**Background**

A rental firm hires out handling robots to factories by the month, to load presses, machining centres and pallets. Units move between sites, are run by new people each time, and get driven into things. The firm needs a six-axis long-reach industrial arm that stands on the floor, takes that treatment and can be repaired at the hirer's.

**Goals**

- Carry 20 kg, gripper included, at 3,106 mm from the vertical axis to the wrist centre. The load's centre of mass lies up to 80 mm ahead of the tool face and 80 mm off its axis.
- Work all round the base, with no dead sector.
- Reach 150°/s at the three main axes and 350°/s at the wrist.
- Put the tool and the metre behind it through an opening 250 mm square.
- Repeat a position within ±0.2 mm.
- Bring air and signal wires for the gripper up the arm.
- Allow a wrist exchange on site within four hours, without re-teaching.
- Survive full drive torque against an end stop with no damage to a costly part.

**Constraints**

- 300 arms a year.
- Mass below 600 kg, for the firm's lifting gear.
- Tool face to ISO 9409-1-40-4-M6.
- The firm's plinths have eight M20 threads at ±198/±150 and ±150/±198 mm from the centre, and two 12 mm dowels on one diagonal, 196 mm out both ways.
- The existing cabinet feeds six 400 V servo motors with 24 V brakes, and monitors speed and position limits.
- Indoors, 0 to 45 °C, with swarf and coolant splashes.
- Factory cost below €30,000 without the cabinet.
- The maker builds special machinery in small series. Tooling may cost €150,000 in all, and two fitters build each arm.

---

**What three metres of reach costs**

Everything starts at the shoulder with the arm stretched out level. I budget 132 kg for the lower arm with its reducer halves, 44 kg for the elbow, 27 kg for the forearm and wrist housing, and 3.5 kg for the tilting end. With the load, (132 × 0.5 + 44 × 1.2 + 27 × 2.25 + 3.5 × 3.0 + 20 × 3.15) × 9.81 is about 2,500 N m. The elbow sees about 770 N m by the same sum.

At the wrist, the load's centre is 105 + 80 = 185 mm ahead of the bend axis and 80 mm aside, so 202 mm away. That is 40 N m, or about 42 with the wrist's own end. The twist axis sees 20 × 9.81 × 0.08 = 16 N m.

One kilogram at the wrist costs 29 N m at the shoulder. So the elbow housing, forearm and wrist are aluminium A356. The turning head and lower arm are ductile iron, where stiffness counts for more than weight, and the base is grey iron.

**The chain of links**

The shoulder stands 145 mm forward and 540 mm up. The lower arm is 1,150 mm long, and the forearm runs 1,800 mm along a line 200 mm above the elbow axis. 145 + 1,150 + √(1,800² + 200²) gives 3,106 mm.

A balancer or a parallel linkage would take load off the shoulder motor. Both add bearings and cost, and restrict how far the arm can lean back. The plain joint carries the load, so I leave them out. The lower arm stands to the right of the centre plane and is relieved below the elbow, which lets the forearm fold past it.

**Gears that don't lose the position**

One minute of arc at the shoulder is 0.9 mm at full reach. That rules out ordinary planetary gears. I use cycloidal reducers with their own main bearings on axes 1 to 3, and strain wave sets on 4 to 6.

- Shoulder: 28.4 N m × 141 × 0.8 = 3,200 N m from the motor. The reducer's 3,136 N m governs, so I rate the axis at 3,100 against 2,500.
- Elbow: 8.34 × 161 × 0.8 = 1,070 N m against 770.
- Turn: there is no weight to lift, only inertia, an estimated 570 kg m² at full reach. The 4,900 N m peak gives 8.6 rad/s², or 180°/s in about 0.4 s.
- Roll and bend: 63 N m each against 42. Twist: 25 N m against 16.

At 178°/s the shoulder motor turns at 4,180 rpm of its 4,500. Its input seal then runs at 11 m/s on a 50 mm land, so it is FKM, and a groove drains what passes it.

**A forearm that goes through a door**

I could put all three wrist motors at the elbow and run concentric shafts down the forearm. That means shafts over a metre long, and their bearings. Instead, motor 4 sits in the elbow, and motors 5 and 6 lie across the wrist housing, 190 and 290 mm behind the bend axis. Those two weigh 3.4 kg and cost about 52 N m at the elbow, which I can afford. All three are the same 400 W motor.

Belts under the side covers drive the bend reducer directly, and the twist reducer through a mitre pair. Bending therefore also turns the twist train, and the controller must correct for it. Over its covers the wrist is 204 mm wide, and the tube's front collar is 148 mm across.

Axis 4 uses a hat-shaped strain wave set without an output bearing. Two 85 mm angular-contact bearings on a hollow shaft carry the forearm instead.

**Leads, and a wrist that comes off**

Seven lines rise through the 58 mm bore of axis 1. Motors 1 and 2 have their own leads. Two trunks and the air hose go on in a sleeve up the outside of the lower arm, through two saddles, into the elbow. Air and signals end at couplings there.

Only four leads enter the forearm. They pass a 24 mm liner on the roll axis and twist over about a metre of tube, up to a rubber grip in the wrist's neck. They part at M12 sockets behind the elbow's back cover. To change a wrist, the fitter takes off that cover, unplugs four leads, undoes eight M8 screws and draws the leads out. A dowel clocks the new wrist. Each axis also has a pair of 6 mm gauge holes that give its zero back.

**Stops for people who hit them**

A fixed stop on axis 1 would cost part of the full circle, because lug and stop both have width. So a lug on the head swings a dog through 24.5° either way, against one of two padded pins. Shoulder and elbow have fixed pins, and all three axes stop 2° to 3° past their ranges.

Every pin has a 28 mm shank, slips 55 mm deep into its casting and is held by one M6 screw, so a bent one can be renewed on site. The elbow pin is the hardest worked. At 25 kN on the middle of its pad, 25,000 × 17.5 / 776 mm³ gives 560 MPa in the neck. The arm's block bears nearer 20 mm out, which makes it about 640. Tempered 42CrMo4 of this size yields at about 750.

**How 300 a year gets made**

Eight patterns for sand casting suit the tooling money best, but aren't quoted yet. Permanent dies for pieces this large cost far more, and welded boxes would need more labour and straightening. Sand asks for about 1.5° of draft, about 3 mm of stock on machined faces, and walls of 7 mm or more in the large aluminium pieces; the wrist covers have 4. The bearing seats in the aluminium roll housing and tilt body are 0.05% small. A 120 mm seat starts 0.06 mm tight and loses 120 × 11 × 10⁻⁶ × 40 = 0.053 mm by 60 °C. The 0.007 mm left is less than the tolerances, so these must be settled before release.

Round pieces are turned, and the gears hobbed and case-hardened. Plates are laser-cut. Only the harness hood and the battery cover are moulded.

**Order of building**

The turn reducer is bolted under the head, both are lowered onto the base, and the carrier's twelve M16 screws go in from below. So that reducer comes out only with the arm off its plinth. The shoulder reducer, lower arm and elbow follow. The roll shaft with its preloaded bearings and the whole wrist are built on the bench, so two fitters can work side by side. Each grease room has a plug at either end, so new grease pushes out the old.

**Check against the brief**

- Load and reach: met for joint torque, 20 kg at 3,106 mm, with every axis rated above its static load. The life of bearings and reducers is still to be calculated.
- All round the base: met, ±180°.
- Speed: met by the motors' top speeds, 178°/s at the slowest main axis and 400°/s at the slowest wrist axis. With full load it is to be tested: lifting the stretched arm at 150°/s takes 2,500 × 2.62 / 0.8 = 8.2 kW from the shoulder motor, above its 4.4 kW rating, so it can only last for short moves. The mean load over a cycle needs a sum.
- 250 mm opening: met, 204 mm at the widest. A hirer's own hose runs outside the forearm and takes some of the room.
- Repeatability of ±0.2 mm: to be tested. The encoders sit on the motors, so they don't see play or wind-up in the reducers. These must first be added up at full reach; if they are too much, axes 1 to 3 need encoders at their outputs.
- Air and signals: met only as far as the elbow. From there to the gripper no lines are drawn; they must be added, or the firm asked whether hirers bring theirs.
- Wrist exchange in four hours, without re-teaching: to be tested. The screws at the tube's flanges lie beside the tube and need a long bit. How far two wrists differ at the tool has to be worked out.
- End stops: met, as no costly part suffers. Where the arm's weight adds to the elbow drive's push, the pin sees about 820 MPa and may bend, but its seat in the casting, at about 130 MPa against a yield of 165, holds. A full-speed crash is another matter: ½ × 570 × 3.14² = 2.8 kJ on axis 1. The cabinet's limits must brake that; otherwise the pin bends. Axes 4 to 6 have no stops, only those limits; the firm must say if that will do.
- Mass: about 495 kg by estimate, against 600; to be weighed.
- Tool face and plinth: met, with four M6 on a 40 mm circle, and eight 22 mm holes and two 12 mm dowel holes at the plinth's places.
- Cabinet: met for six 400 V motors with 24 V brakes. Whether it can give the shoulder's 56 A peak is to be asked.
- Swarf, splashes and temperature: seals and gaskets close the grease and motor rooms; to be tested. The hood at the elbow is only a guard, and the seal is the rubber insert under it. For 45 °C, the heat of the enclosed motors 4 to 6 is yet to be calculated.
- Cost and tooling: not costed, nor are the two fitters' hours at 300 a year; both are due before release. Sand castings, no balancer, one motor type for the wrist, no second encoders and the bearingless set on axis 4 serve them.

design.py (build123d, millimetres) builds the pieces and their assembly, and ends with product, the parts list, where each made piece names the folder of its shop programs. Its other words: bodies: what moves as one, the first standing still; joins: how the copies of a body hold; joints: a tree, each at 0 in the pose drawn; stops: copies that meet at the end of a range; couples: gears, screws, belts and cables; followers: pushed along until they touch; cables: drawn only; order: each copy with the way it comes from, and how far; show: about six seconds of the product at work; stands: false if it is held, hung or bolted down; mounted: what a wall, door or bench holds; pushed: stays until it is moved on; yearly: how many are made in a year; spec: the ratings, loads, sizes and flows of such a product; turn: leaves its place by turning; drives: what moves each axis; tools: tool points with their payload. Part 1 of 6:

FILE: design.py
"""Six-axis long-reach industrial arm: 20 kg at 3,106 mm."""

import math
from bisect import bisect
from functools import cache
from itertools import accumulate
from typing import NamedTuple

from build123d import *


# ---------------------------------------------------------------- axes and pose
SHOULDER_X, SHOULDER_Z = 145, 540
LOWER_ARM, ELBOW_RISE, FOREARM, FLANGE_X = 1150, 200, 1800, 105
LEAN, RAISE, BEND = 23, 28, 90  # lower arm back from upright, forearm above level, flange down from straight
TURN_RANGE, SHOULDER_RANGE, ELBOW_RANGE = (-180, 180), (-90, 135), (-80, 206)
ROLL_RANGE, BEND_RANGE, TWIST_RANGE = (-190, 190), (-140, 140), (-360, 360)

FLOOR = Location()
SHOULDER = Pos(SHOULDER_X, 0, SHOULDER_Z)
ARM = SHOULDER * Rot(0, -LEAN, 0)
ELBOW = ARM * Pos(0, 0, LOWER_ARM) * Rot(0, LEAN - RAISE, 0)
ROLL = ELBOW * Pos(0, 0, ELBOW_RISE)
WRIST = ROLL * Pos(FOREARM, 0, 0)
TILT = WRIST * Rot(0, BEND, 0)

# ---------------------------------------------------------------- shop sizes
STOCK = 3  # on cast faces that are machined
DRAFT = 1.5
PLAY, WIDE_PLAY = 0.04, 0.1  # off a spigot, on the diameter; the second where the fit only guides
K7, K5, J5 = -0.006, 0.01, 0.005  # on the diameter: seats of small bearings, and the journals of large and of small ones
SLIP, PRESS = 0.02, 0.06  # off a shaft that a hub slides on, and on a piece that is pressed in
END_FLOAT, RIM_GAP = 0.3, 1  # left open behind a bearing ring that floats, and before the open rim of a flexspline
GASKET_T, GASKET_GAP = 1, 0.8  # flat gaskets, free and squeezed
WASHER = (15, 1.6)  # hardened and captive, under the M8 heads of the forearm's three joints
REDUCER_DOWEL, FOREARM_DOWEL, NOSE_DOWEL = (8, 20), (6, 16), (4, 10)  # they clock each link to the next
DOWEL_ROOM = 2  # reducers and the gear case are centred by their pilots; their dowels only clock them, in radial slots that are longer by this
ZERO_HOLE = (6, 6)  # a reamed hole in the link on each side of an axis: at the axis's zero, the setting gauge's two pins enter them
LEAD, RAMP = 0.5, 1.5  # lead-in of bores and spigots, and from a sliding land up to a journal
PITCH = {3: 0.5, 4: 0.7, 5: 0.8, 6: 1, 8: 1.25, 10: 1.5, 12: 1.75, 16: 2}
CLEAR = {3: 3.4, 4: 4.5, 5: 5.5, 6: 6.6, 8: 9, 10: 11, 12: 13.5, 16: 17.5}
TAP_DRILL = {3: 2.5, 4: 3.3, 5: 4.2, 6: 5, 8: 6.8, 10: 8.5, 12: 10.2, 16: 14}
HEAD = {3: 5.5, 4: 7, 5: 8.5, 6: 10, 8: 13, 10: 16, 12: 18, 16: 24}
SOCKET = {3: 2.5, 4: 3, 5: 4, 6: 5, 8: 6, 10: 8, 12: 10, 16: 14}
KEYWAY = {2: (1.2, 1), 3: (1.8, 1.4), 4: (2.5, 1.8), 5: (3, 2.3), 6: (3.5, 2.8), 8: (4, 3.3), 10: (5, 3.3)}  # DIN 6885: depth in shaft and hub


class Bolts(NamedTuple):
    """A set of screws: thread, length, the thickness that they clamp, and their places on the face."""

    m: int
    length: int
    grip: float
    places: tuple

    @property
    def thread(self):
        return math.ceil(self.length - self.grip + 1.5 * PITCH[self.m])

    @property
    def drilled(self):
        return self.thread + math.ceil(2 * PITCH[self.m])

    @property
    def dowel(self):
        """The place of a dowel on the screws' circle, midway between the first two."""
        (x, y), (u, v) = self.places[:2]
        return polar(math.hypot(x, y), math.degrees(math.atan2(y + v, x + u)))


def warm_seat(d):
    """The seat of a bearing in aluminium: it stays tight to 60 degrees C."""
    return round(0.9995 * d, 2)


def polar(r, angle):
    return r * math.cos(math.radians(angle)), r * math.sin(math.radians(angle))


def ring(pcd, count, start=0):
    return tuple(polar(pcd / 2, start + 360 * k / count) for k in range(count))


def grid(xs, ys):
    return tuple((x, y) for x in xs for y in ys)


def facing(way, at, x=0, y=0):
    """The plane square to an axis at that coordinate, looking along `way`, with its origin at x, y of the other two axes."""
    sign = 1 if way[0] == "+" else -1
    if way[1] == "X":
        return Plane((at, x, y), (0, 0, 1), (sign, 0, 0))
    if way[1] == "Y":
        return Plane((x, at, y), (1, 0, 0), (0, sign, 0))
    return Plane((x, y, at), (1, 0, 0), (0, 0, sign))


# ---------------------------------------------------------------- bought drives
class Motor(NamedTuple):
    """AC servo motor with brake and absolute encoder. Its flange face is z = 0, the shaft points up, the sockets to +x."""

    name: str
    side: float
    flange: float
    pcd: float
    m: int
    pilot: float
    pilot_h: float
    shaft: float
    shaft_l: float
    key: int
    end_m: int
    stator: float
    brake: float
    encoder: float
    socket: int
    grams: int


MOTOR_FITTINGS = "with shaft seal, 24 V brake and absolute encoder"
TURN_MOTOR = Motor(f"AC servo motor 400 V 3 kW 14.3 N m, 1.15 N m/A, to 5000 rpm, {MOTOR_FITTINGS}", 142, 14, 165, 10, 130, 3.5, 28, 42, 8, 8, 150, 50, 40, 30, 17000)
SHOULDER_MOTOR = Motor(f"AC servo motor 400 V 4.4 kW 28.4 N m, 1.25 N m/A, to 4500 rpm, {MOTOR_FITTINGS}", 180, 18, 200, 12, 114.3, 3.2, 32, 58, 10, 8, 165, 62, 36, 40, 26000)
ELBOW_MOTOR = Motor(f"AC servo motor 400 V 1.3 kW 8.34 N m, 1.1 N m/A, to 5000 rpm, {MOTOR_FITTINGS}", 130, 12, 145, 8, 110, 4, 22, 45, 6, 6, 120, 45, 35, 30, 10500)
WRIST_MOTOR = Motor(f"AC servo motor 400 V 400 W 1.27 N m, 0.9 N m/A, to 6000 rpm, {MOTOR_FITTINGS}", 60, 7, 70, 5, 50, 3, 14, 30, 5, 5, 70, 34, 22, 0, 1700)
SIGNAL_SOCKET, SOCKET_L = 20, 16  # threaded receptacles of the three large motors
FLUTES, FLUTE_DEPTH, MOTOR_SEAM = 5, 3, 1.5  # between the cooling ribs on three sides of the large motors, and the bevel where brake and stator meet
STUB, STUB_BARB, FLAT_PLUG, FLAT_PLUG_LEAD = (8, 18, 5), 0.4, (12, 24, 12), (16, 6.5)  # sockets of the small motors, their right-angle plugs, and how far aside and out the lead leaves these


class Cycloid(NamedTuple):
    """Two-stage cycloidal reducer with its own main bearings. The output face is z = 0, the input side is up."""

    name: str
    carrier: float
    body: float
    flange: float
    flange_z: tuple
    top: float
    case_bolts: Bolts
    carrier_bolts: Bolts
    module: float
    teeth: tuple  # of the pinion, and of what it drives
    gear_z: tuple
    second: int  # ratio of the cycloidal stage
    grams: int

    @property
    def centres(self):
        return self.module * sum(self.teeth) / 2


TURN_GEAR = Cycloid("cycloidal reducer, hollow, size 200, 35 to 1, 1960 N m", 260, 300, 350, (88, 113), 125,
                    Bolts(12, 45, 25, ring(326, 12)), Bolts(16, 50, 25, ring(200, 12, 15)), 2, (26, 114), (136, 154), 35, 55600)
SHOULDER_GEAR = Cycloid("cycloidal reducer, size 320, 141 to 1, 3136 N m", 245, 280, 328, (60, 90), 120,
                        Bolts(12, 50, 30, ring(304, 16, 11.25)), Bolts(12, 50, 30, ring(210, 18)), 1.5, (18, 63), (124, 140), 40, 44300)
ELBOW_GEAR = Cycloid("cycloidal reducer, size 110, 161 to 1, 1078 N m", 182, 204, 244, (38, 60), 88,
                     Bolts(10, 40, 22, ring(224, 12, 15)), Bolts(10, 50, 35, ring(130, 12, 15)), 1, (18, 72), (89, 101), 40, 17400)
CRANKS = (90, 210, 330)
BACKLASH = 0.1


class Cup(NamedTuple):
    """Strain wave cup set. The circular spline's seat is z = 0, the cup hangs below it."""

    name: str
    od: float
    width: float
    pitch_d: float
    depth: float
    boss: float
    boss_t: float
    bore: float
    hub: float
    hub_top: float
    shaft: float
    key: int
    spline_bolts: Bolts
    boss_bolts: Bolts
    ratio: int
    grams: tuple

    @property
    def room(self):
        """The bore that the flexspline and its open rim run clear in."""
        return self.pitch_d + 2.5


BEND_CUP = Cup("strain wave reducer, cup set 25, 80 to 1, 63 N m, output 8 x M6", 85, 10, 63.5, 21.8, 40, 5.3, 20, 25, 15.2, 11, 4,
               Bolts(4, 20, 16, ring(75, 12, 15)), Bolts(6, 20, 7.8, ring(30, 8)), 80, (210, 84, 126))  # at 8.8 kN each, its output screws hold 380 N m on the friction shim
TWIST_CUP = Cup("strain wave reducer, cup set 20, 50 to 1, 25 N m, output 8 x M5", 70, 7.5, 50.8, 21.3, 32, 4.3, 16, 21, 12.2, 9, 3,
                Bolts(3, 20, 11.7, ring(62, 12, 15)), Bolts(5, 16, 6.3, ring(24, 8, 22.5)), 50, (130, 56, 84))  # at 9 kN each, its output screws hold 104 N m on greasy faces

# Hollow strain wave set 25 of axis 4. It has no output bearing: the roll shaft alone carries the forearm, and the hat-shaped flexspline is the yielding link. The hat's seat is z = 0
HAT_OD, HAT_BORE, HAT_T, HAT_L, HAT_PITCH_D, HAT_RATIO = 104, 88, 3.3, 32, 63.5, 80
SPLINE_OD, SPLINE_W, SPLINE_SPIGOT, SPLINE_SPIGOT_H = 85, 10, 67, 3
WAVE_END, WAVE_END_D, WAVE_BORE, WAVE_BEARINGS_Z = -23.5, 42, 29, (-15, 36)
HAT_BOLTS, SPLINE_BOLTS = Bolts(4, 12, HAT_T, ring(96, 12, 15)), Bolts(4, 20, SPLINE_W, ring(75, 12))  # at 3.8 kN each, they hold 260 and 205 N m on greasy faces
ROLL_WHEEL_BOLTS = Bolts(3, 16, 12, ring(35.5, 6))

# Bore, outside and width
ROLL_BEARING, BEND_BEARING, CHEEK_BEARING, FLANGE_BEARING = (85, 120, 18), (75, 95, 10), (50, 65, 7), (50, 66, 8)
INPUT_BEARING, TWIST_BEARING, PILOT_BEARING, WHEEL_BEARING, WAVE_BEARING = (12, 24, 6), (12, 21, 5), (8, 16, 5), (45, 58, 7), (35, 47, 7)
PIPE_SEAL, SHOULDER_SEAL, ELBOW_SEAL, ROLL_SEAL, FLANGE_SEAL = (70, 90, 10), (50, 72, 8), (40, 62, 7), (110, 130, 12), (55, 63, 5)
LINER_SEAL, BEND_SEAL, CHEEK_SEAL, WAVE_SEAL, INPUT_SEAL = (27, 37, 7), (80, 95, 5), (55, 65, 5), (25, 32, 4), (12, 22, 7)
WEEP_W, WEEP_DEPTH, WEEP_OUT = 10, 7, 6  # a groove under motors 2 and 3 drains what passes the input seal, out beyond the motor's flange
CORD, GROOVE_W, GROOVE_DEPTH = 2, 3, 1.6  # O-rings, squeezed by a fifth
SHOULDER_RING, ELBOW_RING = 182, 107  # bores of the O-rings inside the carriers' screw circles; they lie against the rabbet's wall
PIPE_RING, PIPE_RING_Z, PIPE_GROOVE_W = 66, 20, 2.5
SHOULDER_BONDED, ELBOW_BONDED = (8.7, 14, 1), (6.7, 11, 1)  # bonded seals under the input gears' screws
PLUG_M, PLUG_L, PLUG_COLLAR, PLUG_SPOT, PLUG_RING_T = 10, 8, 14, 20, 1  # grease plugs DIN 908 M10x1 on copper rings
TAPER_M, TAPER_L, GREASE_WAY = 8, 8, 7  # taper plugs DIN 906 M8x1, flush with their faces, and the ways behind them

# ---------------------------------------------------------------- stops of axes 1 to 3
# A fast arm is braked by the safety-rated limits in the cabinet. In a crash the pad crushes and the neck bends before the seat gives way; the pin is a slip fit under one screw, and is renewed.
STOP_SHANK, STOP_SUNK, STOP_FLOOR, STOP_BOSS_R = 28, 55, 16, 28
STOP_TAPPED, STOP_DRILLED = STOP_FLOOR + 2, STOP_FLOOR + 5
STOP_HEAD, STOP_BARB, STOP_COUNTERBORE, STOP_BOLT = 4, 1.5, 11, Bolts(6, 80, 68, ((0, 0),))


class Stop(NamedTuple):
    """A stop pin's neck, and the outside and the length of the pad that is pushed over its head."""

    neck: float
    pad: float
    length: float


DOG_STOP, SHOULDER_STOP, ELBOW_STOP = Stop(18, 30, 20), Stop(24, 36, 35), Stop(20, 36, 35)

# ---------------------------------------------------------------- base
FOOT, FOOT_WAIST, FOOT_T, LOBE, LOBE_R, BASE_PARTING = 455, 400, 28, 132, 52, 26
DRUM_R, DRUM_TOP, DRUM_WALL = 211, 238, 13
RIB_T, RIB_REACH = 18, 250
BOX_X, BOX_W, BOX_WALL = -354, 260, 10
PORT_W, PORT_Z = 204, (56, 210)  # opening behind the connector plate
ANCHORS = [(sx * a, sy * b) for a, b in ((198, 150), (150, 198)) for sx in (1, -1) for sy in (1, -1)]
ANCHOR_D, ANCHOR_SPOT, ANCHOR_Z = 22, 38, 25  # for M20 floor bolts
FOOT_DOWELS, FOOT_DOWEL_D = [(196, -196), (-196, 196)], 12
DECK_Z, DECK_T, DECK_RIM, DECK_HOLE = 130, 25, 8, 130  # seat of reducer 1
DRAIN_Y, DRAIN_Z, DRAIN_RIB, DRAIN_RING = 114, 114, 24, 9  # old grease leaves reducer 1 through its carrier and a rib under the deck, to a plug on the left
BASE_ZERO_Z, HEAD_ZERO_Z = 226, 254  # on the left
# Stop of axis 1: the head's lug swings a dog on the box against one of two padded pins
DOG_PIVOT, DOG_REACH, DOG_W, DOG_BOSS, DOG_T, DOG_SWING, DOG_PLAY = -332, 89, 24, 40, 20, 24.5, 1  # the play takes the plate as rolled, and its paint
PIVOT_D, PIVOT_L, PIVOT_M, PIVOT_THREAD, PIVOT_NECK, PIVOT_HEAD = 16, 25, 12, 18, (9.6, 4), (24, 10)  # shoulder screw ISO 7379; it takes 6 kN
DOG_BORE, PIVOT_SUNK = PIVOT_D + 0.5, PIVOT_L - DOG_T - DOG_PLAY
DOG_SEAT, DOG_SEAT_X, DOG_ROOF_W, DOG_PAD_ALONG, DOG_PAD_ASIDE = (122, 150), -292, 176, 70, (DOG_W + DOG_STOP.pad) / 2
DOG_PINS = [polar(math.hypot(DOG_PAD_ALONG, DOG_PAD_ASIDE), way * (DOG_SWING + math.degrees(math.atan2(DOG_PAD_ASIDE, DOG_PAD_ALONG)))) for way in (1, -1)]
PLATE_T, PLATE_W, PLATE_H, PLATE_Z = 4, 248, 200, 133
PLATE_BOLTS = Bolts(6, 16, PLATE_T + GASKET_GAP, grid((-88, 0, 88), (-114, 114)))


class Inlet(NamedTuple):
    """The bulkhead housing of a heavy-duty connector: its place, up and to the left of the plate's middle, and its lengths."""

    at: tuple
    cut: float
    body: float
    holes: float

    @property
    def bolts(self):
        return Bolts(4, 10, 5, grid((-self.holes / 2, self.holes / 2), (-16, 16)))


INLETS = POWER_INLET, ENCODER_INLET = Inlet((0, 80), 112, 140, 130), Inlet((20, 12), 65, 93, 83)  # sizes 24 B and 10 B
INLET_CUT_W, INLET_W, INLET_H, INLET_LEVERS = 35, 43, 28, 58  # the last is the width over the locking levers
AIR_AT, AIR_M, AIR_HOLE, AIR_NUT_H = (-62, 8), 14, 14.5, 6
EARTH_M, EARTH_NUT, EARTH_AT, BASE_EARTH_AT, BOX_FLOOR = 6, (10, 5.2), (-62, 38), (-310, 86), 40  # a stud in the plate and one in the box's floor
BATTERY_AT, BATTERY_W, BATTERY_WALL = (-4, -64), 84, 3
BATTERY_SIDE = [(-58, 0), (-52, 62), (-22, 88), (40, 50), (52, 0)]  # up, and out from the plate
BATTERY_BOLTS = Bolts(4, 8, 3.5, grid((-65, 59), (-25, 25)))
BOARD, BOARD_T, BOARD_HOLES, BOARD_AT, STANDOFF = (40, 64), 1.6, grid((-15, 15), (-27, 27)), (16, -64), 8
BOARD_SOCKETS = [(-8, 12), (-8, -12), (8, 0)]  # battery, spare battery, encoders
CELL_D, CELL_L, CELL_AT = 18, 52, (-34, -64)
LEAD_HOLE, LEAD_AT, GROMMET_BORE, GROMMET_OD, GROMMET_LIP, GROMMET_BARB = 12, (-14, -64), 8, 16, 2, 0.6
CELL_BOLTS = Bolts(3, 6, 3, [(0, -32), (0, 32)])
PIPE_D, PIPE_BORE, PIPE_L, PIPE_FLANGE, PIPE_FLANGE_T = 70, 58, 200, 110, 8
PIPE_BOLTS = Bolts(6, 16, PIPE_FLANGE_T, ring(92, 4, 45))

# ---------------------------------------------------------------- turning head
DISC_R, DISC_Z, DISC_TOP, DISC_EDGE = 226, DECK_Z + TURN_GEAR.flange_z[1], 319, 22
HEAD_PAD_Z = 315
GEAR_ROOM_Z, PINION_ROOM_D = 290, 66
TURN_MOTOR_ANGLE = 135
TURN_MOTOR_AT = polar(TURN_GEAR.centres, TURN_MOTOR_ANGLE)
TURN_MOTOR_BOLTS = Bolts(10, 25, TURN_MOTOR.flange, ring(TURN_MOTOR.pcd, 4))
EAR_OUTLINE, EAR_Z = [(-30, 0), (224, 0), (216, 204), (-30, 213)], (266, 302)
PLINTH_OUTLINE = [(-4, 0), (-10, 216), (-104, 210), (-208, 104), (-214, 0)]
HUB_R = 182
SHOULDER_OUT_Y = -185  # output face of reducer 2
SHOULDER_SEAT_Y, SHOULDER_MOTOR_Y = SHOULDER_OUT_Y + SHOULDER_GEAR.flange_z[1], 40
SHOULDER_MOTOR_BOLTS = Bolts(12, 35, SHOULDER_MOTOR.flange, ring(SHOULDER_MOTOR.pcd, 4, 45))
MOTOR_BOSS_R = 126
UPRIGHT = [(296, 52, 204, -90, 132, 5), (335, 48, 218, -90, 128, 5), (395, 24, 268, -90, 110, 5), (460, -6, 322, -90, 78, 6), (500, -16, 320, -89, 44, 6), (560, -18, 310, -86, 12, 6)]
UPRIGHT_POCKET = [(70, 324), (194, 324), (246, 395), (300, 462), (300, 500), (14, 500), (14, 462), (44, 395)]
LUG_OUTLINE, LUG_Y = [(162, 690), (168, 767), (226, 767), (236, 680)], (-34, 16)  # lifting lug
LUG_EYE, LUG_M = (197, -9), 16
HEAD_PLUG, SHOULDER_PLUG = (-104, -22), (0, 108)
STOP_LUG_R, STOP_LUG_TIP, STOP_LUG_FLANK, STOP_LUG_Z = 262, 10, 21.5, (244, 300)  # on the front of the disc
SHOULDER_ZERO_ANGLE, SHOULDER_ZERO_Y = 9, (-174, -80)  # on the arm's hub and on the head's barrel
BRACKET_BOLTS = Bolts(8, 20, 6, [(-160, -80), (-128, -124)])
BRACKET_T, BRACKET_R, BRACKET_LIP, BRACKET_X, BRACKET_Y = 6, 8, 40, -304, (-207, -129)
BRACKET_OUTLINE = [(-194, BRACKET_Y[0]), (-140, -168), (-108, -120), (-150, -60), (-182, -70), (-220, BRACKET_Y[1])]
HALF, HALF_BORE, HALF_PLATE_T, HARNESS_CLAMP = (30, 86, 33), 52, 3, Pos(-242, -166, BRACKET_T) * Rot(0, 0, -50)  # the harness runs unbroken through a block clamp, DIN 3015-1 size 6
HALF_BOLTS = Bolts(6, 75, 2 * HALF[2] + HALF_PLATE_T, grid((0,), (-33, 33)))
HALF_TAPS = [tuple((HARNESS_CLAMP * Pos(*place)).position)[:2] for place in HALF_BOLTS.places]
SHOULDER_STOPS, SHOULDER_STOP_Y = [polar(203, 258), polar(203, 237)], SHOULDER_SEAT_Y + 1  # forward and up from the shoulder axis

# ---------------------------------------------------------------- lower arm: along it, outer and inner side, depth, fullness
ARM_ROWS = [(s, outer, inner, -half, half, n) for s, outer, inner, half, n in [
    (0, -214, -103, 172, 6), (90, -246, -101, 152, 6), (180, -262, -100, 128, 5), (290, -267, -100, 109, 4.5), (450, -277, -101, 101, 4.2), (590, -287, -105, 96, 4.2),
    (740, -298, -160, 89, 4.5), (900, -302, -182, 86, 5), (1020, -294, -180, 88, 5), (1100, -252, -146, 91, 5), (1160, -196, -122, 92, 5)]]
ARM_WALL = 9
HUB_Y, HUB_FACE_Y, SKIRT_R, SCOOP_R = (-226, -99), -215, 168, 136
ELBOW_OUT_Y = -135  # output face of reducer 3
TIP_R, TIP_Y, TIP_FACE_Y, TIP_SCOOP_R = 102, (-190, -112), -170, 80
DOG_X, DOG_S, DOG_Y = (-2, 88), (985, 1062), -110  # block that meets the elbow's stop pins
HORN_R, HORN_ANGLE, HORN_Y = 214, 49, (-140, -97)  # two horns on the hub's inner edge meet the shoulder's pins squarely
HUB_SPIGOT = 8
HARNESS_D, HARNESS_PLATE_T, SADDLE_T, SADDLE_W, SADDLE_FOOT = 54, 8, 2, 46, 22
SADDLE_R = HARNESS_D / 2 - 1  # it squeezes the sleeve
SADDLE_BOLTS = Bolts(6, 8, SADDLE_T, grid((-42, 42), (-12, 12)))


class Pad(NamedTuple):
    """A pad on the lower arm and the harness plate on it: the pad's face, middle and size; the plate's ends, its widths, and where the saddle sits."""

    y: float
    s: float
    size: tuple
    ends: tuple
    widths: tuple
    saddle: float

    @property
    def bolts(self):
        return Bolts(8, 20, HARNESS_PLATE_T, grid((14 - self.size[0] / 2, self.size[0] / 2 - 14), (16 - self.size[1] / 2, self.size[1] / 2 - 16)))


LOWER_PAD, UPPER_PAD = Pad(-268, 238, (156, 140), (92, 314), (176, 168), 212), Pad(-312, 868, (116, 150), (718, 960), (112, 124), 748)
CORE_WINDOW, PAD_MARGIN = 64, 20  # under each harness plate
CORE_PLUG, CORE_PLUG_OVER, CORE_PLUG_Y, CORE_PLUG_S = (63, 8), 0.16, -103, (330, 500)  # cup plugs close the prints that hold the core from the inner side
WRAP_L = 84  # of the black wrap that guards the sleeve in each saddle
TRUNK_D, BOOT_D, BOOT_L, TIE_W, TIE_T = 36, 46, 28, 9, 1.5  # a black boot and three ties close the sleeves

# ---------------------------------------------------------------- elbow
ELBOW_SEAT_Y, ELBOW_MOTOR_Y, BARREL_R = ELBOW_OUT_Y + ELBOW_GEAR.flange_z[1], 50, 128
ELBOW_MOTOR_BOLTS = Bolts(8, 25, ELBOW_MOTOR.flange, ring(ELBOW_MOTOR.pcd, 4, 45))
CASE_BACK, CASE_FRONT, CASE_WALL = -115, 275, 7
CASE_ROWS = [(CASE_BACK - 2 * STOCK, 102, 288, -89, 89, 4), (-60, 102, 288, -89, 89, 3.6), (40, 102, 287, -88, 88, 3), (160, 106, 285, -86, 86, 2.3), (230, 108, 288, -89, 89, 2), (CASE_FRONT + 2 * STOCK, 106, 294, -94, 94, 2)]
CHEST = [(-70, 170), (-70, 20), (60, -88), (172, -88), (192, -40), (194, 24), (206, 64), (272, 76), (272, 170)]  # side outline under the roll barrel
CHEST_ROOM = [(40, 165), (40, 60), (96, 20), (96, -76), (167, -76), (180, -40), (181, 26), (195, 77), (250, 88), (250, 165)]  # the front wall thickens toward the flange that feeds it
CHEST_Y = (-70, 58)
BACK_PORT, BACK_PORT_Z = (152, 162), 194
BACK_COVER, BACK_COVER_T = (176, 184), 3
BACK_BOLTS = Bolts(5, 12, BACK_COVER_T + GASKET_GAP, grid((-71, 71), (-68, 68)))
ELBOW_STOPS, ELBOW_STOP_Y, ELBOW_PAD_Y = [polar(150, 38), polar(150, 54)], -106, -97
ELBOW_ZERO_Y = (-150, -60)  # behind the arm's tip and the elbow's barrel
SIDE_BOSS_D, SIDE_BOSS_AT, SIDE_BOSS_Y = 34, (53, 187), -100
HOOD_OUTLINE, HOOD_H, HOOD_WALL = [(178, 246), (234, 246), (272, 200), (272, 128), (222, 82), (178, 104)], 58, 3
HOOD_ENTRY, HOOD_ENTRY_D = (232, 188), 50
HOOD_BOLTS, HOOD_FLUTE = Bolts(5, 12, HOOD_WALL, [(229, 236), (262, 133), (188, 112)]), 11
HOOD_WINDOW, HOOD_WINDOW_AT, HOOD_WINDOW_L = 44, (222, 130), 37
# The hood is only a guard, and drains through a notch at its lowest corner. The elbow is sealed in the window: a ring on the guide's foot squeezes a rubber insert on each lead
INSERT_D, INSERT_OVER, INSERT_T, INSERT_SQUEEZE, INSERT_RING_D, HOOD_DRAIN = 52, 0.5, 14, 1.5, 57, (6, 3)
INSERT_SEAT = INSERT_T - INSERT_SQUEEZE
INSERT_LEADS = list(zip((7, 5, 7, 5, 5, 6, 6, 8, 8, 11), (*ring(32, 9, 10), (0, 0))))  # diameter and place: motors 5 and 6, motor 4, motor 3's encoder, air, user wires, motor 3
# A guide leads the harness out of the hood and holds it in a P-clip DIN 3016, outboard of all that the lower arm sweeps
CLIP_D, CLIP_W, CLIP_T, CLIP_REACH, CLIP_Z = 48, 15, 3, 33, 195
CLIP_HIGH, CLIP_BOLT = CLIP_D / 2 + CLIP_T, Bolts(6, 8, 2, [(0, -CLIP_REACH)])
GUIDE_T, GUIDE_R, GUIDE_X, GUIDE_Y, GUIDE_H = 6, 8, HOOD_ENTRY[0] + CLIP_HIGH, (146, 188), CLIP_Z + 12
GUIDE_FOOT, GUIDE_BOLTS = [(202, 144), (202, 196), (240, 196)], Bolts(6, 16, GUIDE_T, [(232, 176), (211, 184)])
USER_AT, USER_X, USER_M, AIR_OUT_AT = (18, -4), 190, 24, (-42, -2)  # capped user socket and air outlet on the chest
ELBOW_PLUG, ELBOW_GLAND, GLAND_M = (0, 84), (140, -35), 40  # the gland's hole lets motor 3's plugs through
GLAND_LEADS = [(11, 0, 6), (6, 0, -8)]  # diameter and place of motor 3's power and encoder lead

# ---------------------------------------------------------------- roll axis, along the forearm from the elbow
ROLL_BACK, ROLL_NOSE, ROLL_SPIGOT, ROLL_FLANGE, ROLL_FLANGE_T, ROLL_NOSE_D = 159, 305, 148, 186, 16, 148
ROLL_BOLTS = Bolts(8, 35, ROLL_FLANGE_T + WASHER[1], ring(167, 8))
SHAFT_NOTCH = 17  # in the shaft's flange, over each of these screws: the housing comes to the elbow with its shaft and bearings set
ROLL_BEARINGS_X, ROLL_ZERO_ANGLE = (205, 272), -78
HAT_SEAT, ROLL_MOTOR_X, GEAR_CASE_FRONT, GEAR_CASE_D, GEAR_CASE_PILOT, GEAR_CASE_PLAY = 154, 95, 164, 147, 124, 0.05
ROLL_PLUGS = [((-6, 21), 18), (polar(57, -112.5), GEAR_CASE_FRONT - ROLL_MOTOR_X)]  # the plugs' places on the gear case's back, and the depths of their ways
GEAR_CASE_BOLTS = Bolts(5, 75, ROLL_BACK - ROLL_MOTOR_X, [polar(67.5, angle) for angle in (0, 45, 90, 135, -135, -90, -45)])  # they hold 350 N m, and a dowel keeps the axis's zero
ROLL_MODULE, ROLL_TEETH = 1, (47, 50)
ROLL_CENTRES = ROLL_MODULE * sum(ROLL_TEETH) / 2
ROLL_MOTOR_BOLTS = Bolts(5, 16, WRIST_MOTOR.flange, ring(WRIST_MOTOR.pcd, 4, 45))
WHEEL_ROOM_D, WHEEL_ROOM_X, WHEEL_FACE, WHEEL_HUB, WHEEL_RECESS = 54, 113, 10, 46, 4
LINER_D, LINER_BORE, LINER_L = 28, 24, 116
ROLL_NUT, ROLL_NUT_PITCH, ROLL_SHAFT_BORE = (85, 110, 19), 2, 68  # the self-locking nut sets the bearings' preload
# The four leads of motors 5 and 6 part at M12 sockets behind the back cover. Their plugs pass the liner one by one, so the wrist comes and goes with its leads on
SOCKET_PLATE, SOCKET_PLATE_UP, SOCKET_PLATE_T, SOCKET_PLACES = (48, 112), 41, 3, [(51, left) for left in (-39, 39, 13, -13)]
PILLAR_L, PILLAR_FLATS, PILLAR_STUD, PILLAR_BOLTS = 60, 10, 10, Bolts(6, 12, SOCKET_PLATE_T, grid((27,), (-46, 46)))
PANEL_M, PANEL_HOLE, PANEL_FRONT, PANEL_TAIL, PANEL_NUT = 16, 16.2, 10, 16, (19, 3)
LEAD_PLUG_M, LEAD_PLUG_THREAD, LEAD_PLUG_D, LEAD_PLUG_L = 12, 8, 14.5, 34
TUBE_BACK, SHAFT_FLANGE_T, FLARE_D, FLARE_T, FLARE_PILOT, PILOT_H = 320, 12, 172, 14, 96, 4
FLARE_BOLTS = Bolts(8, 25, FLARE_T + WASHER[1], ring(150, 8, 22.5))
FLARE_DOWEL = polar(60, 45)
TUBE_FRONT, COLLAR_D, COLLAR_T, COLLAR_PILOT = 1215, 148, 18, 88
TUBE_SHAPE = [(TUBE_BACK + FLARE_T, 65), (400, 56), (470, 48), (640, 48), (1150, 54), (TUBE_FRONT - COLLAR_T, 55)]  # along, radius
TUBE_WALL, FLARE_RIB_T, FLARE_RIB_END = 7, 14, 462
SEAT_CUTTER, FLARE_SEATS = (56, 8), ring(189, 8, 22.5)  # round seats under the screw heads
COLLAR_BOLTS = Bolts(8, 35, COLLAR_T + WASHER[1], ring(130, 8, 22.5))
TUBE_BOSS_D, TUBE_BOSS_X, TUBE_BOSS_Z, TUBE_BOSS_BOLT = 28, 1150, -62, Bolts(6, 6, 0, [(0, 0)])  # under the tube, for a user's cable clip

# ---------------------------------------------------------------- wrist, from its centre
NECK_BACK = TUBE_FRONT - FOREARM
NECK_ROWS = [(NECK_BACK + 12, -47, 47, -47, 47, 3), (-520, -44, 44, -44, 44, 4), (-450, -44, 44, -45, 45, 4), (-410, -46, 46, -52, 52, 4), (-375, -48, 48, -58, 58, 4)]
LEAD_GRIP_D, LEAD_GRIP_T, LEAD_GRIP_SQUEEZE = 76, 12, 1.5  # rubber insert in the neck; the tube's spigot squeezes it on the leads
WRIST_LEADS = [(7, -4.5, -4.5), (5, 4.5, -4.5), (7, 4.5, 4.5), (5, -4.5, 4.5)]  # diameter and place in the bundle
WRIST_BACK, WRIST_R, WRIST_CORNER, WRIST_WALL = -414, 61, 52, 7
BEND_FACE, TWIST_FACE, POCKET_DEPTH, POCKET_R = -78, 68, 10, 50  # cover faces: the bend drive is on the right, the twist drive on the left
FORK_GAP, CROTCH_R = 96, 116
WINDOW_X, WINDOW_H = (-372, -146), 72  # each motor goes in with its plugs on
COVER_H, COVER_RIM, COVER_WALL, COVER_R, COVER_EDGE, COVER_BOSS, COVER_BOSS_H = 28, 5.5, 4, 50.5, 8, 10, 16
COVER_SCREW_R = 55.5
COVER_BOLTS = Bolts(4, 25, COVER_BOSS_H + GASKET_GAP, (*grid(range(-285, 0, 88), (-COVER_SCREW_R, COVER_SCREW_R)), (WRIST_BACK + WRIST_R - COVER_SCREW_R, 0)))
BELT_PITCH, BELT_W, PULLEY_TEETH, BEND_BELT, TWIST_BELT = 5, 9, 24, 500, 700  # HTD 5M
BEND_MOTOR_X, TWIST_MOTOR_X = [(PULLEY_TEETH * BELT_PITCH - belt) / 2 for belt in (BEND_BELT, TWIST_BELT)]
PULLEY_HUB, PULLEY_L, PULLEY_LIFT = 6, 20, 12.5  # the lift is from the pocket's floor
MOTOR_PLATE, MOTOR_PLATE_T, TENSION = (84, 99), 5, 5
MOTOR_PLATE_BOLTS = Bolts(5, 12, MOTOR_PLATE_T, grid((-31, 31), (-42.5, 42.5)))
WRIST_MOTOR_BOLTS = Bolts(5, 12, WRIST_MOTOR.flange, ring(WRIST_MOTOR.pcd, 4, 45))
TILT_R, TILT_HALF, TILT_FACE, NOSE_D, CHAMBER_D, CHAMBER_Y = 55, 46, 50, 88, 44, -18
BEARING_Y, SLEEVE_STEP, SLEEVE_FLANGE_T = 40, 47, 5  # outer face of both tilt bearings; a lip seal stands outside each
BEND_BOSS_D, BEND_BOSS_STEP = 46, 1.5  # the boss widens round its threads, clear of the flexspline's diaphragm
BEND_RELIEF_Y, TILT_PLUGS = 26, [(-24.5, 19), (0, 35)]  # behind the tilt body: where the ways to the bend reducer and to the mitre pair lie, and their depths
BEND_CAP_PLUG, TWIST_PLUG_X, BEND_ZERO_Y, TWIST_ZERO_X = (26, 0), 76, (56, 20), 65
BEND_SEAT, BEND_PILOT, BEND_SLEEVE_D, BEND_CAP_T, BEND_CAP_TOP = 55, 94, 111, 6, 80
BEND_SLEEVE_BOLTS = Bolts(4, 12, SLEEVE_FLANGE_T, ring(103, 8, 22.5))
JACK_M, BEND_JACKS, TWIST_JACKS = 4, ring(103, 2), ring(69, 2, 90)  # threads that draw the sleeves out
CLAMP_RING_D, CLAMP_RING_T, BEND_SPACER = 42, 2.5, 14
FRICTION_T, CHEEK_SHIM = 0.2, (50.1, 54, 0.5)  # the shim under the flexspline trebles its grip; the other, on the twist sleeve, is picked to leave the tilt bearings without end play
TWIST_PILOT, TWIST_SLEEVE_D, BEARING_BOSS = 58, 80, 36
TWIST_SLEEVE_BOLTS = Bolts(4, 12, SLEEVE_FLANGE_T, ring(69, 6))
MITRE_MODULE, MITRE_TEETH, MITRE_BACK, MITRE_FRONT, MITRE_BORE, MITRE_HUB = 1.5, 20, 28, 12, 10, 24
# A shim behind each mitre gear is picked from 0.1 to 0.9, by depth readings from the bend axis and the tilt body's face, and sets its mounting distance within 0.05
MITRE_SHIM, MITRE_SHIM_RANGE = (10, 16, 0.5), 0.4
MITRE_SEAT = MITRE_BACK + MITRE_SHIM[2]
SPACER_T, COLLAR_OD, END_WASHER = 2, 15, (13, 1.5)
END_BOLT = Bolts(3, 8, END_WASHER[1], [(0, 0)])
TWIST_SEAT, TWIST_SPLIT, TWIST_NOSE, FLANGE_BEARING_X, TWIST_BEARINGS_X = 61.7, 93, 101, 87, (MITRE_SEAT + SPACER_T, 43)
# The cap closes on the twist housing and the twist ring on the tool flange, face to face. A shim beside each ring of the flange bearing is picked so that they nip it by 0.01 to 0.02
INNER_SHIM, OUTER_SHIM = (50.1, 54, 0.5), (61, 65.9, 0.5)
NOSE_PCD, NOSE_SEAT = 77, 96.5  # ten screws hold the cap, evenly spaced; six go on into the tilt body
NOSE_BOLTS = Bolts(4, 55, NOSE_SEAT - TILT_FACE, ring(NOSE_PCD, 2, -36) + ring(NOSE_PCD, 2) + ring(NOSE_PCD, 2, 36))
CAP_BOLTS = Bolts(4, 12, NOSE_SEAT - TWIST_SPLIT, ring(NOSE_PCD, 2, 72) + ring(NOSE_PCD, 2, 108))
NOSE_DOWEL_AT, CARRIER_WAYS, CARRIER_WAY_D = polar(NOSE_PCD / 2, -90), ring(28.5, 2), 4  # the ways lead grease from the mitre pair to the twist reducer
WASHER_RING_T, WASHER_RING_BORE = 2, 12
RING_BOLTS = Bolts(3, 8, 3.3, ring(42, 12))
TOOL_SPIGOT, TOOL_SPIGOT_H, TOOL_RECESS, TOOL_RECESS_H = 50, 5, 25, 6  # ISO 9409-1-40-4-M6
TOOL_BOLTS, TOOL_DOWEL, TOOL_DOWEL_AT = Bolts(6, 8, 0, ring(40, 4, 45)), (6, 7), (20, 0)


# ================================================================ features that the pieces share
UP = (Align.CENTER, Align.CENTER, Align.MIN)
CENTRE = ((0, 0),)
X, Y, Z = (1, 0, 0), (0, 1, 0), (0, 0, 1)


def holes(plane, section, places):
    """Cuts holes of that half section, (radius, height) from the mouth down, into the face `plane` of the piece being built."""
    tool = Solid.revolve(Face(Wire.make_polygon([(r, 0, z) for r, z in [(0, section[0][1]), *section, (0, section[-1][1])]])), 360, Axis.Z)
    with Locations(plane), Locations(*places):
        add(tool, mode=Mode.SUBTRACT)


def bored(plane, d, depth, places=CENTRE, above=0, lead=0):
    """Flat-bottomed holes; `above` clears what stands over the face, `lead` chamfers the mouth."""
    holes(plane, [(d / 2 + lead, 0), (d / 2, -lead), (d / 2, -depth)] if lead else [(d / 2, above), (d / 2, -depth)], places)


def drilled(plane, d, depth, places=CENTRE, above=0):
    """Holes that end in the drill's point."""
    holes(plane, [(d / 2, above), (d / 2, -depth), (0.05, -depth - 0.3 * d)], places)


def dowel_depth(dowel):
    return dowel[1] / 2 + 1


def dowel_hole(plane, dowel, place):
    bored(plane, dowel[0], dowel_depth(dowel), [place])


def dowel_slot_size(dowel):
    return dowel[0] + DOWEL_ROOM, dowel[0] + SLIP


def dowel_slot_floor(plane, dowel, place):
    """Its x points away from the pilot."""
    return Plane(plane.location * Pos(*place, -dowel_depth(dowel)) * Rot(0, 0, math.degrees(math.atan2(place[1], place[0]))))


def dowel_slot(plane, dowel, place):
    extrude(dowel_slot_floor(plane, dowel, place) * slot(*dowel_slot_size(dowel)), dowel_depth(dowel), mode=Mode.SUBTRACT)


def zero_hole(plane):
    drilled(plane, *ZERO_HOLE, above=3)


def taper_port(plane, depth, place=(0, 0), above=0):
    """The thread of a taper plug, and the grease way behind it."""
    bored(plane, TAPER_M, TAPER_L + 2, [place], above=above)
    drilled(plane, GREASE_WAY, depth, [place])


def stop_seats(plane, places, lead=LEAD):
    """The bores of stop pins, with the thread for their screws in the floor."""
    bored(plane, STOP_SHANK, STOP_SUNK, places, lead=lead)
    bored(plane.offset(-STOP_SUNK), STOP_BOLT.m, STOP_TAPPED, places)
    bored(plane.offset(-STOP_SUNK), TAP_DRILL[STOP_BOLT.m], STOP_DRILLED, places)


def radial(plane, r, angle, z):
    """The plane that touches a round face about the normal of `plane`, at that radius, angle and height."""
    return Plane(plane.location * Rot(0, 0, angle) * facing("+X", r, 0, z).location)


def tapped(plane, bolts):
    """Blind tapped holes for a set of screws."""
    r, core = bolts.m / 2, TAP_DRILL[bolts.m] / 2
    holes(plane, [(r, 0), (r, -bolts.thread), (core, -bolts.thread), (core, -bolts.drilled)], bolts.places)


def passed(plane, bolts, depth=None):
    """Clearance holes for a set of screws."""
    bored(plane, CLEAR[bolts.m], depth or bolts.grip, bolts.places)


def outline(points, radius=0):
    """A polygon with rounded corners: one radius, or one for each corner."""
    radii = radius if isinstance(radius, (list, tuple)) else [radius] * len(points)
    face = Face(Wire.make_polygon(points))
    for point, r in zip(points, radii):
        if r:
            face = face.fillet_2d(r, [face.vertices().sort_by_distance(Vector(*point))[0]])
    return face if face.normal_at().Z > 0 else -face


def turned(points, radius=0, plane=Plane.XY, mode=Mode.ADD):
    """Revolves a half section of (radius, height) about the normal of `plane`."""
    revolve(plane.location * (Plane.XZ * outline(points, radius)), Axis(plane.origin, plane.z_dir), mode=mode)


def steps(*lands, inside=False):
    """A run of (diameter, from, to) as a half section; a fourth and fifth number chamfer that land's two ends."""
    points = []
    for d, low, high, *ends in lands:
        r, way = d / 2, 1 if inside else -1
        first, last = (*ends, 0, 0)[:2]
        points += [(r + way * first, low), (r, low + first)] if first else [(r, low)]
        points += [(r, high - last), (r + way * last, high)] if last else [(r, high)]
    return points


def half_section(outside, inside=None):
    """Closes an outer and an inner run, both rising, into one outline."""
    return outside + (inside[::-1] if inside else [(0, outside[-1][1]), (0, outside[0][1])])


def drafted(face, low, high, plane, mode=Mode.ADD):
    """A prism of `face` that is widest on the parting `plane`, and tapers to `low` and `high` along its normal."""
    for reach in (low, high):
        extrude(plane * face, abs(reach), dir=plane.z_dir * math.copysign(1, reach), taper=DRAFT, mode=mode)


def gabled(across, pull, low, high, reach=240):
    """Keeps what lies from `low` to `high` along `across`; both faces fall away from the parting by the draft."""
    fall = reach * math.tan(math.radians(DRAFT))
    section = outline([(low, 0), (low + fall, -reach), (high - fall, -reach), (high, 0), (high - fall, reach), (low + fall, reach)])
    extrude(Plane((0, 0, 0), across, Vector(across).cross(Vector(pull))) * section, 2000, both=True, mode=Mode.INTERSECT)


def cross_section(x, y0, y1, z0, z1, n):
    """A full oval across x, widest at z = 0 and drafted from there; n = 2 is an ellipse, 6 nearly a square."""
    y, half, edges = (y0 + y1) / 2, (y1 - y0) / 2, []
    for high in (z1, z0):
        lean = math.tan(math.radians(DRAFT)) * abs(high) * min(n - 2, 1)
        turns = [k * math.pi / 400 for k in range(401)]
        rise = [abs(math.sin(t)) ** (2 / n) if 0 < k < 400 else 0 for k, t in enumerate(turns)]
        fine = [Vector(x, y + (half - lean * r) * math.copysign(abs(math.cos(t)) ** (2 / n), math.cos(t)), high * r) for t, r in zip(turns, rise)]
        run = [0, *accumulate((b - a).length for a, b in zip(fine, fine[1:]))]
        spots = [(bisect(run, s := run[-1] * k / 12) - 1, s) for k in range(1, 12)]
        points = [fine[0], *(fine[i] + (fine[i + 1] - fine[i]) * ((s - run[i]) / (run[i + 1] - run[i])) for i, s in spots), fine[-1]]
        ways = [Vector(0, -lean, way * high).normalized() * (run[-1] / 12) for way in (1, -1)]
        edges.append(Edge.make_spline(points, ways, parameters=list(range(13)), scale=False))
    return Wire(edges)


def flowing(rows, plane, wall=0, count=16):
    """A smooth solid through rows of (x, y0, y1, z0, z1, n), on curves that never overshoot them; with `wall`, the room inside it."""
    rows = [(x, y0 + wall, y1 - wall, z0 + wall, z1 - wall, n) for x, y0, y1, z0, z1, n in rows]
    rates = [[(v - u) / (b[0] - a[0]) for u, v in zip(a, b)] for a, b in zip(rows, rows[1:])]
    slopes = [rates[0], *([2 * p * q / (p + q) if p * q > 0 else 0 for p, q in zip(a, b)] for a, b in zip(rates, rates[1:])), rates[-1]]
    sections = []
    for i in range(count):
        x = rows[0][0] + (rows[-1][0] - rows[0][0]) * i / (count - 1)
        k = min(bisect([row[0] for row in rows], x), len(rows) - 1) - 1
        h = rows[k + 1][0] - rows[k][0]
        t = (x - rows[k][0]) / h
        row = [(1 + 2 * t) * (1 - t) ** 2 * a + t * (1 - t) ** 2 * h * p + t * t * (3 - 2 * t) * b + t * t * (t - 1) * h * q for a, b, p, q in zip(rows[k], rows[k + 1], slopes[k], slopes[k + 1])]
        sections.append(plane * cross_section(*row))
    return Solid.make_loft(sections)


def half_tooth(module, teeth, r):
    """Half the angle of an involute tooth at radius r, in degrees."""
    pressure = math.radians(20)
    pitch_r = module * teeth / 2
    at = math.acos(min(pitch_r * math.cos(pressure) / r, 1))
    return math.degrees((math.pi * module - 2 * BACKLASH) / (4 * pitch_r) + math.tan(pressure) - pressure - math.tan(at) + at)

def gear_outline(module, teeth):
    """Involute spur teeth, 20 degrees, with a tooth on +x."""
    pitch_r, step = module * teeth / 2, 360 / teeth
    tip, root = pitch_r + module, pitch_r - 1.25 * module
    foot = max(pitch_r * math.cos(math.radians(20)), root + 0.38 * module)
    flank = [(r, half_tooth(module, teeth, r)) for r in (foot, (foot + tip) / 2, tip)]
    heel = min(flank[0][1] + math.degrees(0.14 * module / root), 0.47 * step)
    edges = []
    for a in (k * step for k in range(teeth)):
        rising, falling = [polar(r, a - half) for r, half in flank], [polar(r, a + half) for r, half in flank[::-1]]
        edges += [Edge.make_line(polar(root, a - heel), rising[0]), Edge.make_three_point_arc(*rising), Edge.make_line(rising[2], falling[0]), Edge.make_three_point_arc(*falling),
                  Edge.make_line(falling[2], polar(root, a + heel)), Edge.make_line(polar(root, a + heel), polar(root, a + step - heel))]
    return Face(Wire(edges))


def hub_keyway(bore, key, low, high):
    """A keyway toward +x in a bore along z."""
    with Locations((0, 0, low)):
        Box(bore / 2 + KEYWAY[key][1], key, high - low, align=(Align.MIN, Align.CENTER, Align.MIN), mode=Mode.SUBTRACT)


def key_seat(d, key, z):
    """The floor of a keyway on the +x side of a shaft along z."""
    return Plane((d / 2 - KEYWAY[key][0], 0, z), (0, 0, 1), (1, 0, 0))


def slot(length, width):
    with BuildSketch() as shape:
        SlotOverall(length, width)
    return shape.sketch.face()


def rounded(width, height, r, x=0, y=0):
    return outline([(x + sx * width / 2, y + sy * height / 2) for sx, sy in ((-1, -1), (1, -1), (1, 1), (-1, 1))], r)


def disc(d, x=0, y=0):
    return Face(Wire.make_circle(d / 2, Plane.XY.shift_origin((x, y, 0))))


def mirrored(places):
    """Places on a face that looks along -y, as seen on one that looks along +y."""
    return [(x, -y) for x, y in places]


def opposite(place):
    return mirrored([place])[0]


SIDE = facing("-Y", 0)  # x forward, y up, its normal to the robot's right
ALONG_X = Plane((0, 0, 0), (1, 0, 0), (0, -1, 0))
FORWARD = facing("+X", 0)


# ================================================================ castings: the form, its cores, and the machined piece
@cache
def base_form():
    with BuildSketch() as foot:
        Rectangle(FOOT_WAIST, FOOT_WAIST)
        with GridLocations(FOOT - LOBE, FOOT - LOBE, 2, 2):
            RectangleRounded(LOBE, LOBE, LOBE_R)
        fillet([v for v in foot.vertices() if abs(max(abs(v.X), abs(v.Y)) - FOOT_WAIST / 2) < 0.01], 40)
    height, lean = DRUM_TOP - BASE_PARTING, math.tan(math.radians(DRAFT))
    bore_r = DRUM_R - DRUM_WALL - height * lean
    with BuildPart() as form:
        drafted(foot.sketch.face(), -BASE_PARTING - STOCK, FOOT_T - BASE_PARTING, Plane.XY.offset(BASE_PARTING))
        turned([(0, BASE_PARTING), (DRUM_R, BASE_PARTING), (DRUM_R - height * lean, DRUM_TOP), (0, DRUM_TOP)], [0, 0, 4, 0])
        extrude(Plane.XY.offset(BASE_PARTING) * rounded(-BOX_X - 90, BOX_W, 12, (BOX_X - 90) / 2 - 2 * STOCK + 0.2), height - 2, taper=1)
        extrude(Plane.XY.offset(DRUM_TOP - 6) * rounded(*DOG_SEAT, 12, DOG_SEAT_X), 6 + STOCK, taper=3)
        for angle in (45, -45):
            loft([Rot(0, 0, angle) * Pos(0, 0, z) * rounded(2 * reach, t, 5) for z, reach, t in ((FOOT_T - 1, RIB_REACH, RIB_T + 8), (DRUM_TOP - 14, DRUM_R + 2, RIB_T - 2))], ruled=True)
        rim = DECK_Z + DECK_RIM + STOCK
        turned([(0, DECK_Z + STOCK), (TURN_GEAR.carrier / 2 - STOCK - 1, DECK_Z + STOCK), (TURN_GEAR.carrier / 2 - STOCK, rim), (TURN_GEAR.carrier / 2 + 14, rim), (TURN_GEAR.carrier / 2 + 24, DECK_Z - 6),
                (bore_r - 3, DECK_Z - 6), (bore_r, DRUM_TOP + 1), (0, DRUM_TOP + 1)], [0, 0, 0, 3, 5, 8, 0, 0], mode=Mode.SUBTRACT)
    return form.part


@cache
def base_core():
    under, r = DECK_Z - DECK_T, DRUM_R - DRUM_WALL - 4
    with BuildPart() as core:
        turned([(0, -40), (r - 12, -40), (r - 10, 0), (r, BASE_PARTING), (r - 2, under + 4), (TURN_GEAR.carrier / 2 + 8, under + 4), (TURN_GEAR.carrier / 2 - 4, under - STOCK),
                (DECK_HOLE / 2, under - STOCK), (DECK_HOLE / 2 - 2, DECK_Z + 30), (0, DECK_Z + 30)], [0, 0, 0, 0, 10, 5, 5, 0, 0, 0])
        extrude(facing("+Y", TURN_GEAR.carrier / 2 - 10, 0, DRAIN_Z) * rounded(DRAIN_RIB, DRAIN_RIB - 1, 6), DRUM_R, mode=Mode.SUBTRACT)
        with BuildPart(mode=Mode.PRIVATE) as box:
            inner, z = BOX_X + 16, (FOOT_T + DRUM_TOP) / 2
            extrude(facing("+X", inner, 0, z) * rounded(DRUM_TOP - FOOT_T - 2 * BOX_WALL - 4, BOX_W - 2 * BOX_WALL - 10, 10), -inner - 140)
            Cylinder(DRUM_R - 3, 2 * DRUM_TOP, mode=Mode.SUBTRACT)
            extrude(Plane.XY.offset(PORT_Z[1]) * rounded(-2 * BOX_X, DOG_ROOF_W, 0), DRUM_TOP - PORT_Z[1], mode=Mode.SUBTRACT)
            for place in DOG_PINS:
                turned([(0, -STOP_SUNK - STOP_FLOOR), (STOP_BOSS_R + 1, -STOP_SUNK - STOP_FLOOR), (STOP_BOSS_R + 4, 0), (0, 0)], [0, 6, 0, 0], DOG_FACE.shift_origin(DOG_FACE.from_local_coords(place)), Mode.SUBTRACT)
        add(box.part)
        extrude(facing("+X", BOX_X - 40, 0, sum(PORT_Z) / 2) * rounded(PORT_Z[1] - PORT_Z[0], PORT_W, 12), 60)
        extrude(facing("+X", BOX_X + 30, 0, 69) * rounded(62, 150, 15), 160)  # cable way under the deck
    return core.part


def make_base():
    under = facing("-Z", DECK_Z - DECK_T)
    with BuildPart() as base:
        add(base_form())
        add(base_core(), mode=Mode.SUBTRACT)
        split(bisect_by=Plane.XY)
        split(bisect_by=facing("+X", BOX_X))
        bored(facing("+Z", DECK_Z + DECK_RIM), TURN_GEAR.carrier + 40, 0, above=STOCK + 1)
        bored(facing("+Z", DECK_Z + DECK_RIM), TURN_GEAR.carrier, DECK_RIM, lead=LEAD)
        bored(under, 36, 0, TURN_GEAR.carrier_bolts.places, above=STOCK + 1)
        passed(under, TURN_GEAR.carrier_bolts)
        bored(facing("+Z", ANCHOR_Z), ANCHOR_SPOT, 0, ANCHORS, above=STOCK + 1)
        bored(Plane.XY.offset(FOOT_T), ANCHOR_D, FOOT_T, ANCHORS)
        bored(Plane.XY.offset(FOOT_T), FOOT_DOWEL_D, FOOT_T, FOOT_DOWELS)
        tapped(CONNECTOR_FACE, PLATE_BOLTS)
        bored(BASE_EARTH_FACE, EARTH_M, BOX_FLOOR - BASE_PARTING)
        dowel_slot(DECK, REDUCER_DOWEL, TURN_GEAR.carrier_bolts.dowel)
        bored(DECK, GREASE_WAY, DECK_Z - DRAIN_Z, [(0, DRAIN_Y)])
        bored(DECK, DRAIN_RING + 2 * CORD, GROOVE_DEPTH, [(0, DRAIN_Y)])
        taper_port(DRAIN_FACE, DRAIN_FACE.origin.Y - DRAIN_Y, above=1)
        split(bisect_by=DOG_FACE, keep=Keep.BOTTOM)
        bored(DOG_FACE, PIVOT_D, PIVOT_SUNK, lead=LEAD)
        bored(DOG_FACE, PIVOT_M, DRUM_TOP - PORT_Z[1])
        stop_seats(DOG_FACE, DOG_PINS)
        zero_hole(BASE_ZERO)
    return base.part


def on_drum(z):
    """The drum's left side at that height."""
    return radial(Plane.XY, DRUM_R - (z - BASE_PARTING) * math.tan(math.radians(DRAFT)), 90, z)


CONNECTOR_FACE = facing("-X", BOX_X, 0, PLATE_Z)
DECK, DOG_FACE, DRAIN_FACE = facing("+Z", DECK_Z), facing("+Z", DRUM_TOP, DOG_PIVOT), on_drum(DRAIN_Z)
BASE_ZERO, HEAD_ZERO = on_drum(BASE_ZERO_Z), radial(Plane.XY, DISC_R, 90, HEAD_ZERO_Z)
BARREL_ZERO = radial(facing("+Y", 0, SHOULDER_X, SHOULDER_Z), HUB_R - 1, -SHOULDER_ZERO_ANGLE, SHOULDER_ZERO_Y[1])
BASE_EARTH_FACE = facing("-Z", BASE_PARTING, *BASE_EARTH_AT)
HEAD_PAD = facing("+Z", HEAD_PAD_Z)
TURN_MOTOR_SEAT = facing("+Z", HEAD_PAD_Z, *TURN_MOTOR_AT)
SHOULDER_SEAT = facing("-Y", SHOULDER_SEAT_Y, SHOULDER_X, SHOULDER_Z)
SHOULDER_STOP_FACE = facing("-Y", SHOULDER_STOP_Y, SHOULDER_X, SHOULDER_Z)
SHOULDER_MOTOR_SEAT = facing("+Y", SHOULDER_MOTOR_Y, SHOULDER_X, SHOULDER_Z)
BRACKET_SEAT, BRACKET_SEAT_AT = 130, (-166, -118)  # milled flat under the harness bracket
LUG_TOP, LUG_BOLT = facing("+Z", LUG_OUTLINE[1][1] - STOCK, *LUG_EYE), Bolts(LUG_M, 27, 0, CENTRE)
SHOULDER_PILOT_H = SHOULDER_GEAR.top - SHOULDER_GEAR.flange_z[1] + 8
TURN_MOTOR_FLAT = TURN_MOTOR.side + 6


def shoulder_barrel(grow=0):
    r, boss, back = HUB_R + grow, MOTOR_BOSS_R + grow, SHOULDER_MOTOR_Y + STOCK + grow
    with BuildPart() as barrel:
        turned([(0, SHOULDER_SEAT_Y - STOCK), (r - 2, SHOULDER_SEAT_Y - STOCK), (r + 1, 0), (r, 8 + grow), (boss + 1, back - 9), (boss, back), (0, back)],
               plane=facing("+Y", 0, SHOULDER_X, SHOULDER_Z))
    return barrel.part
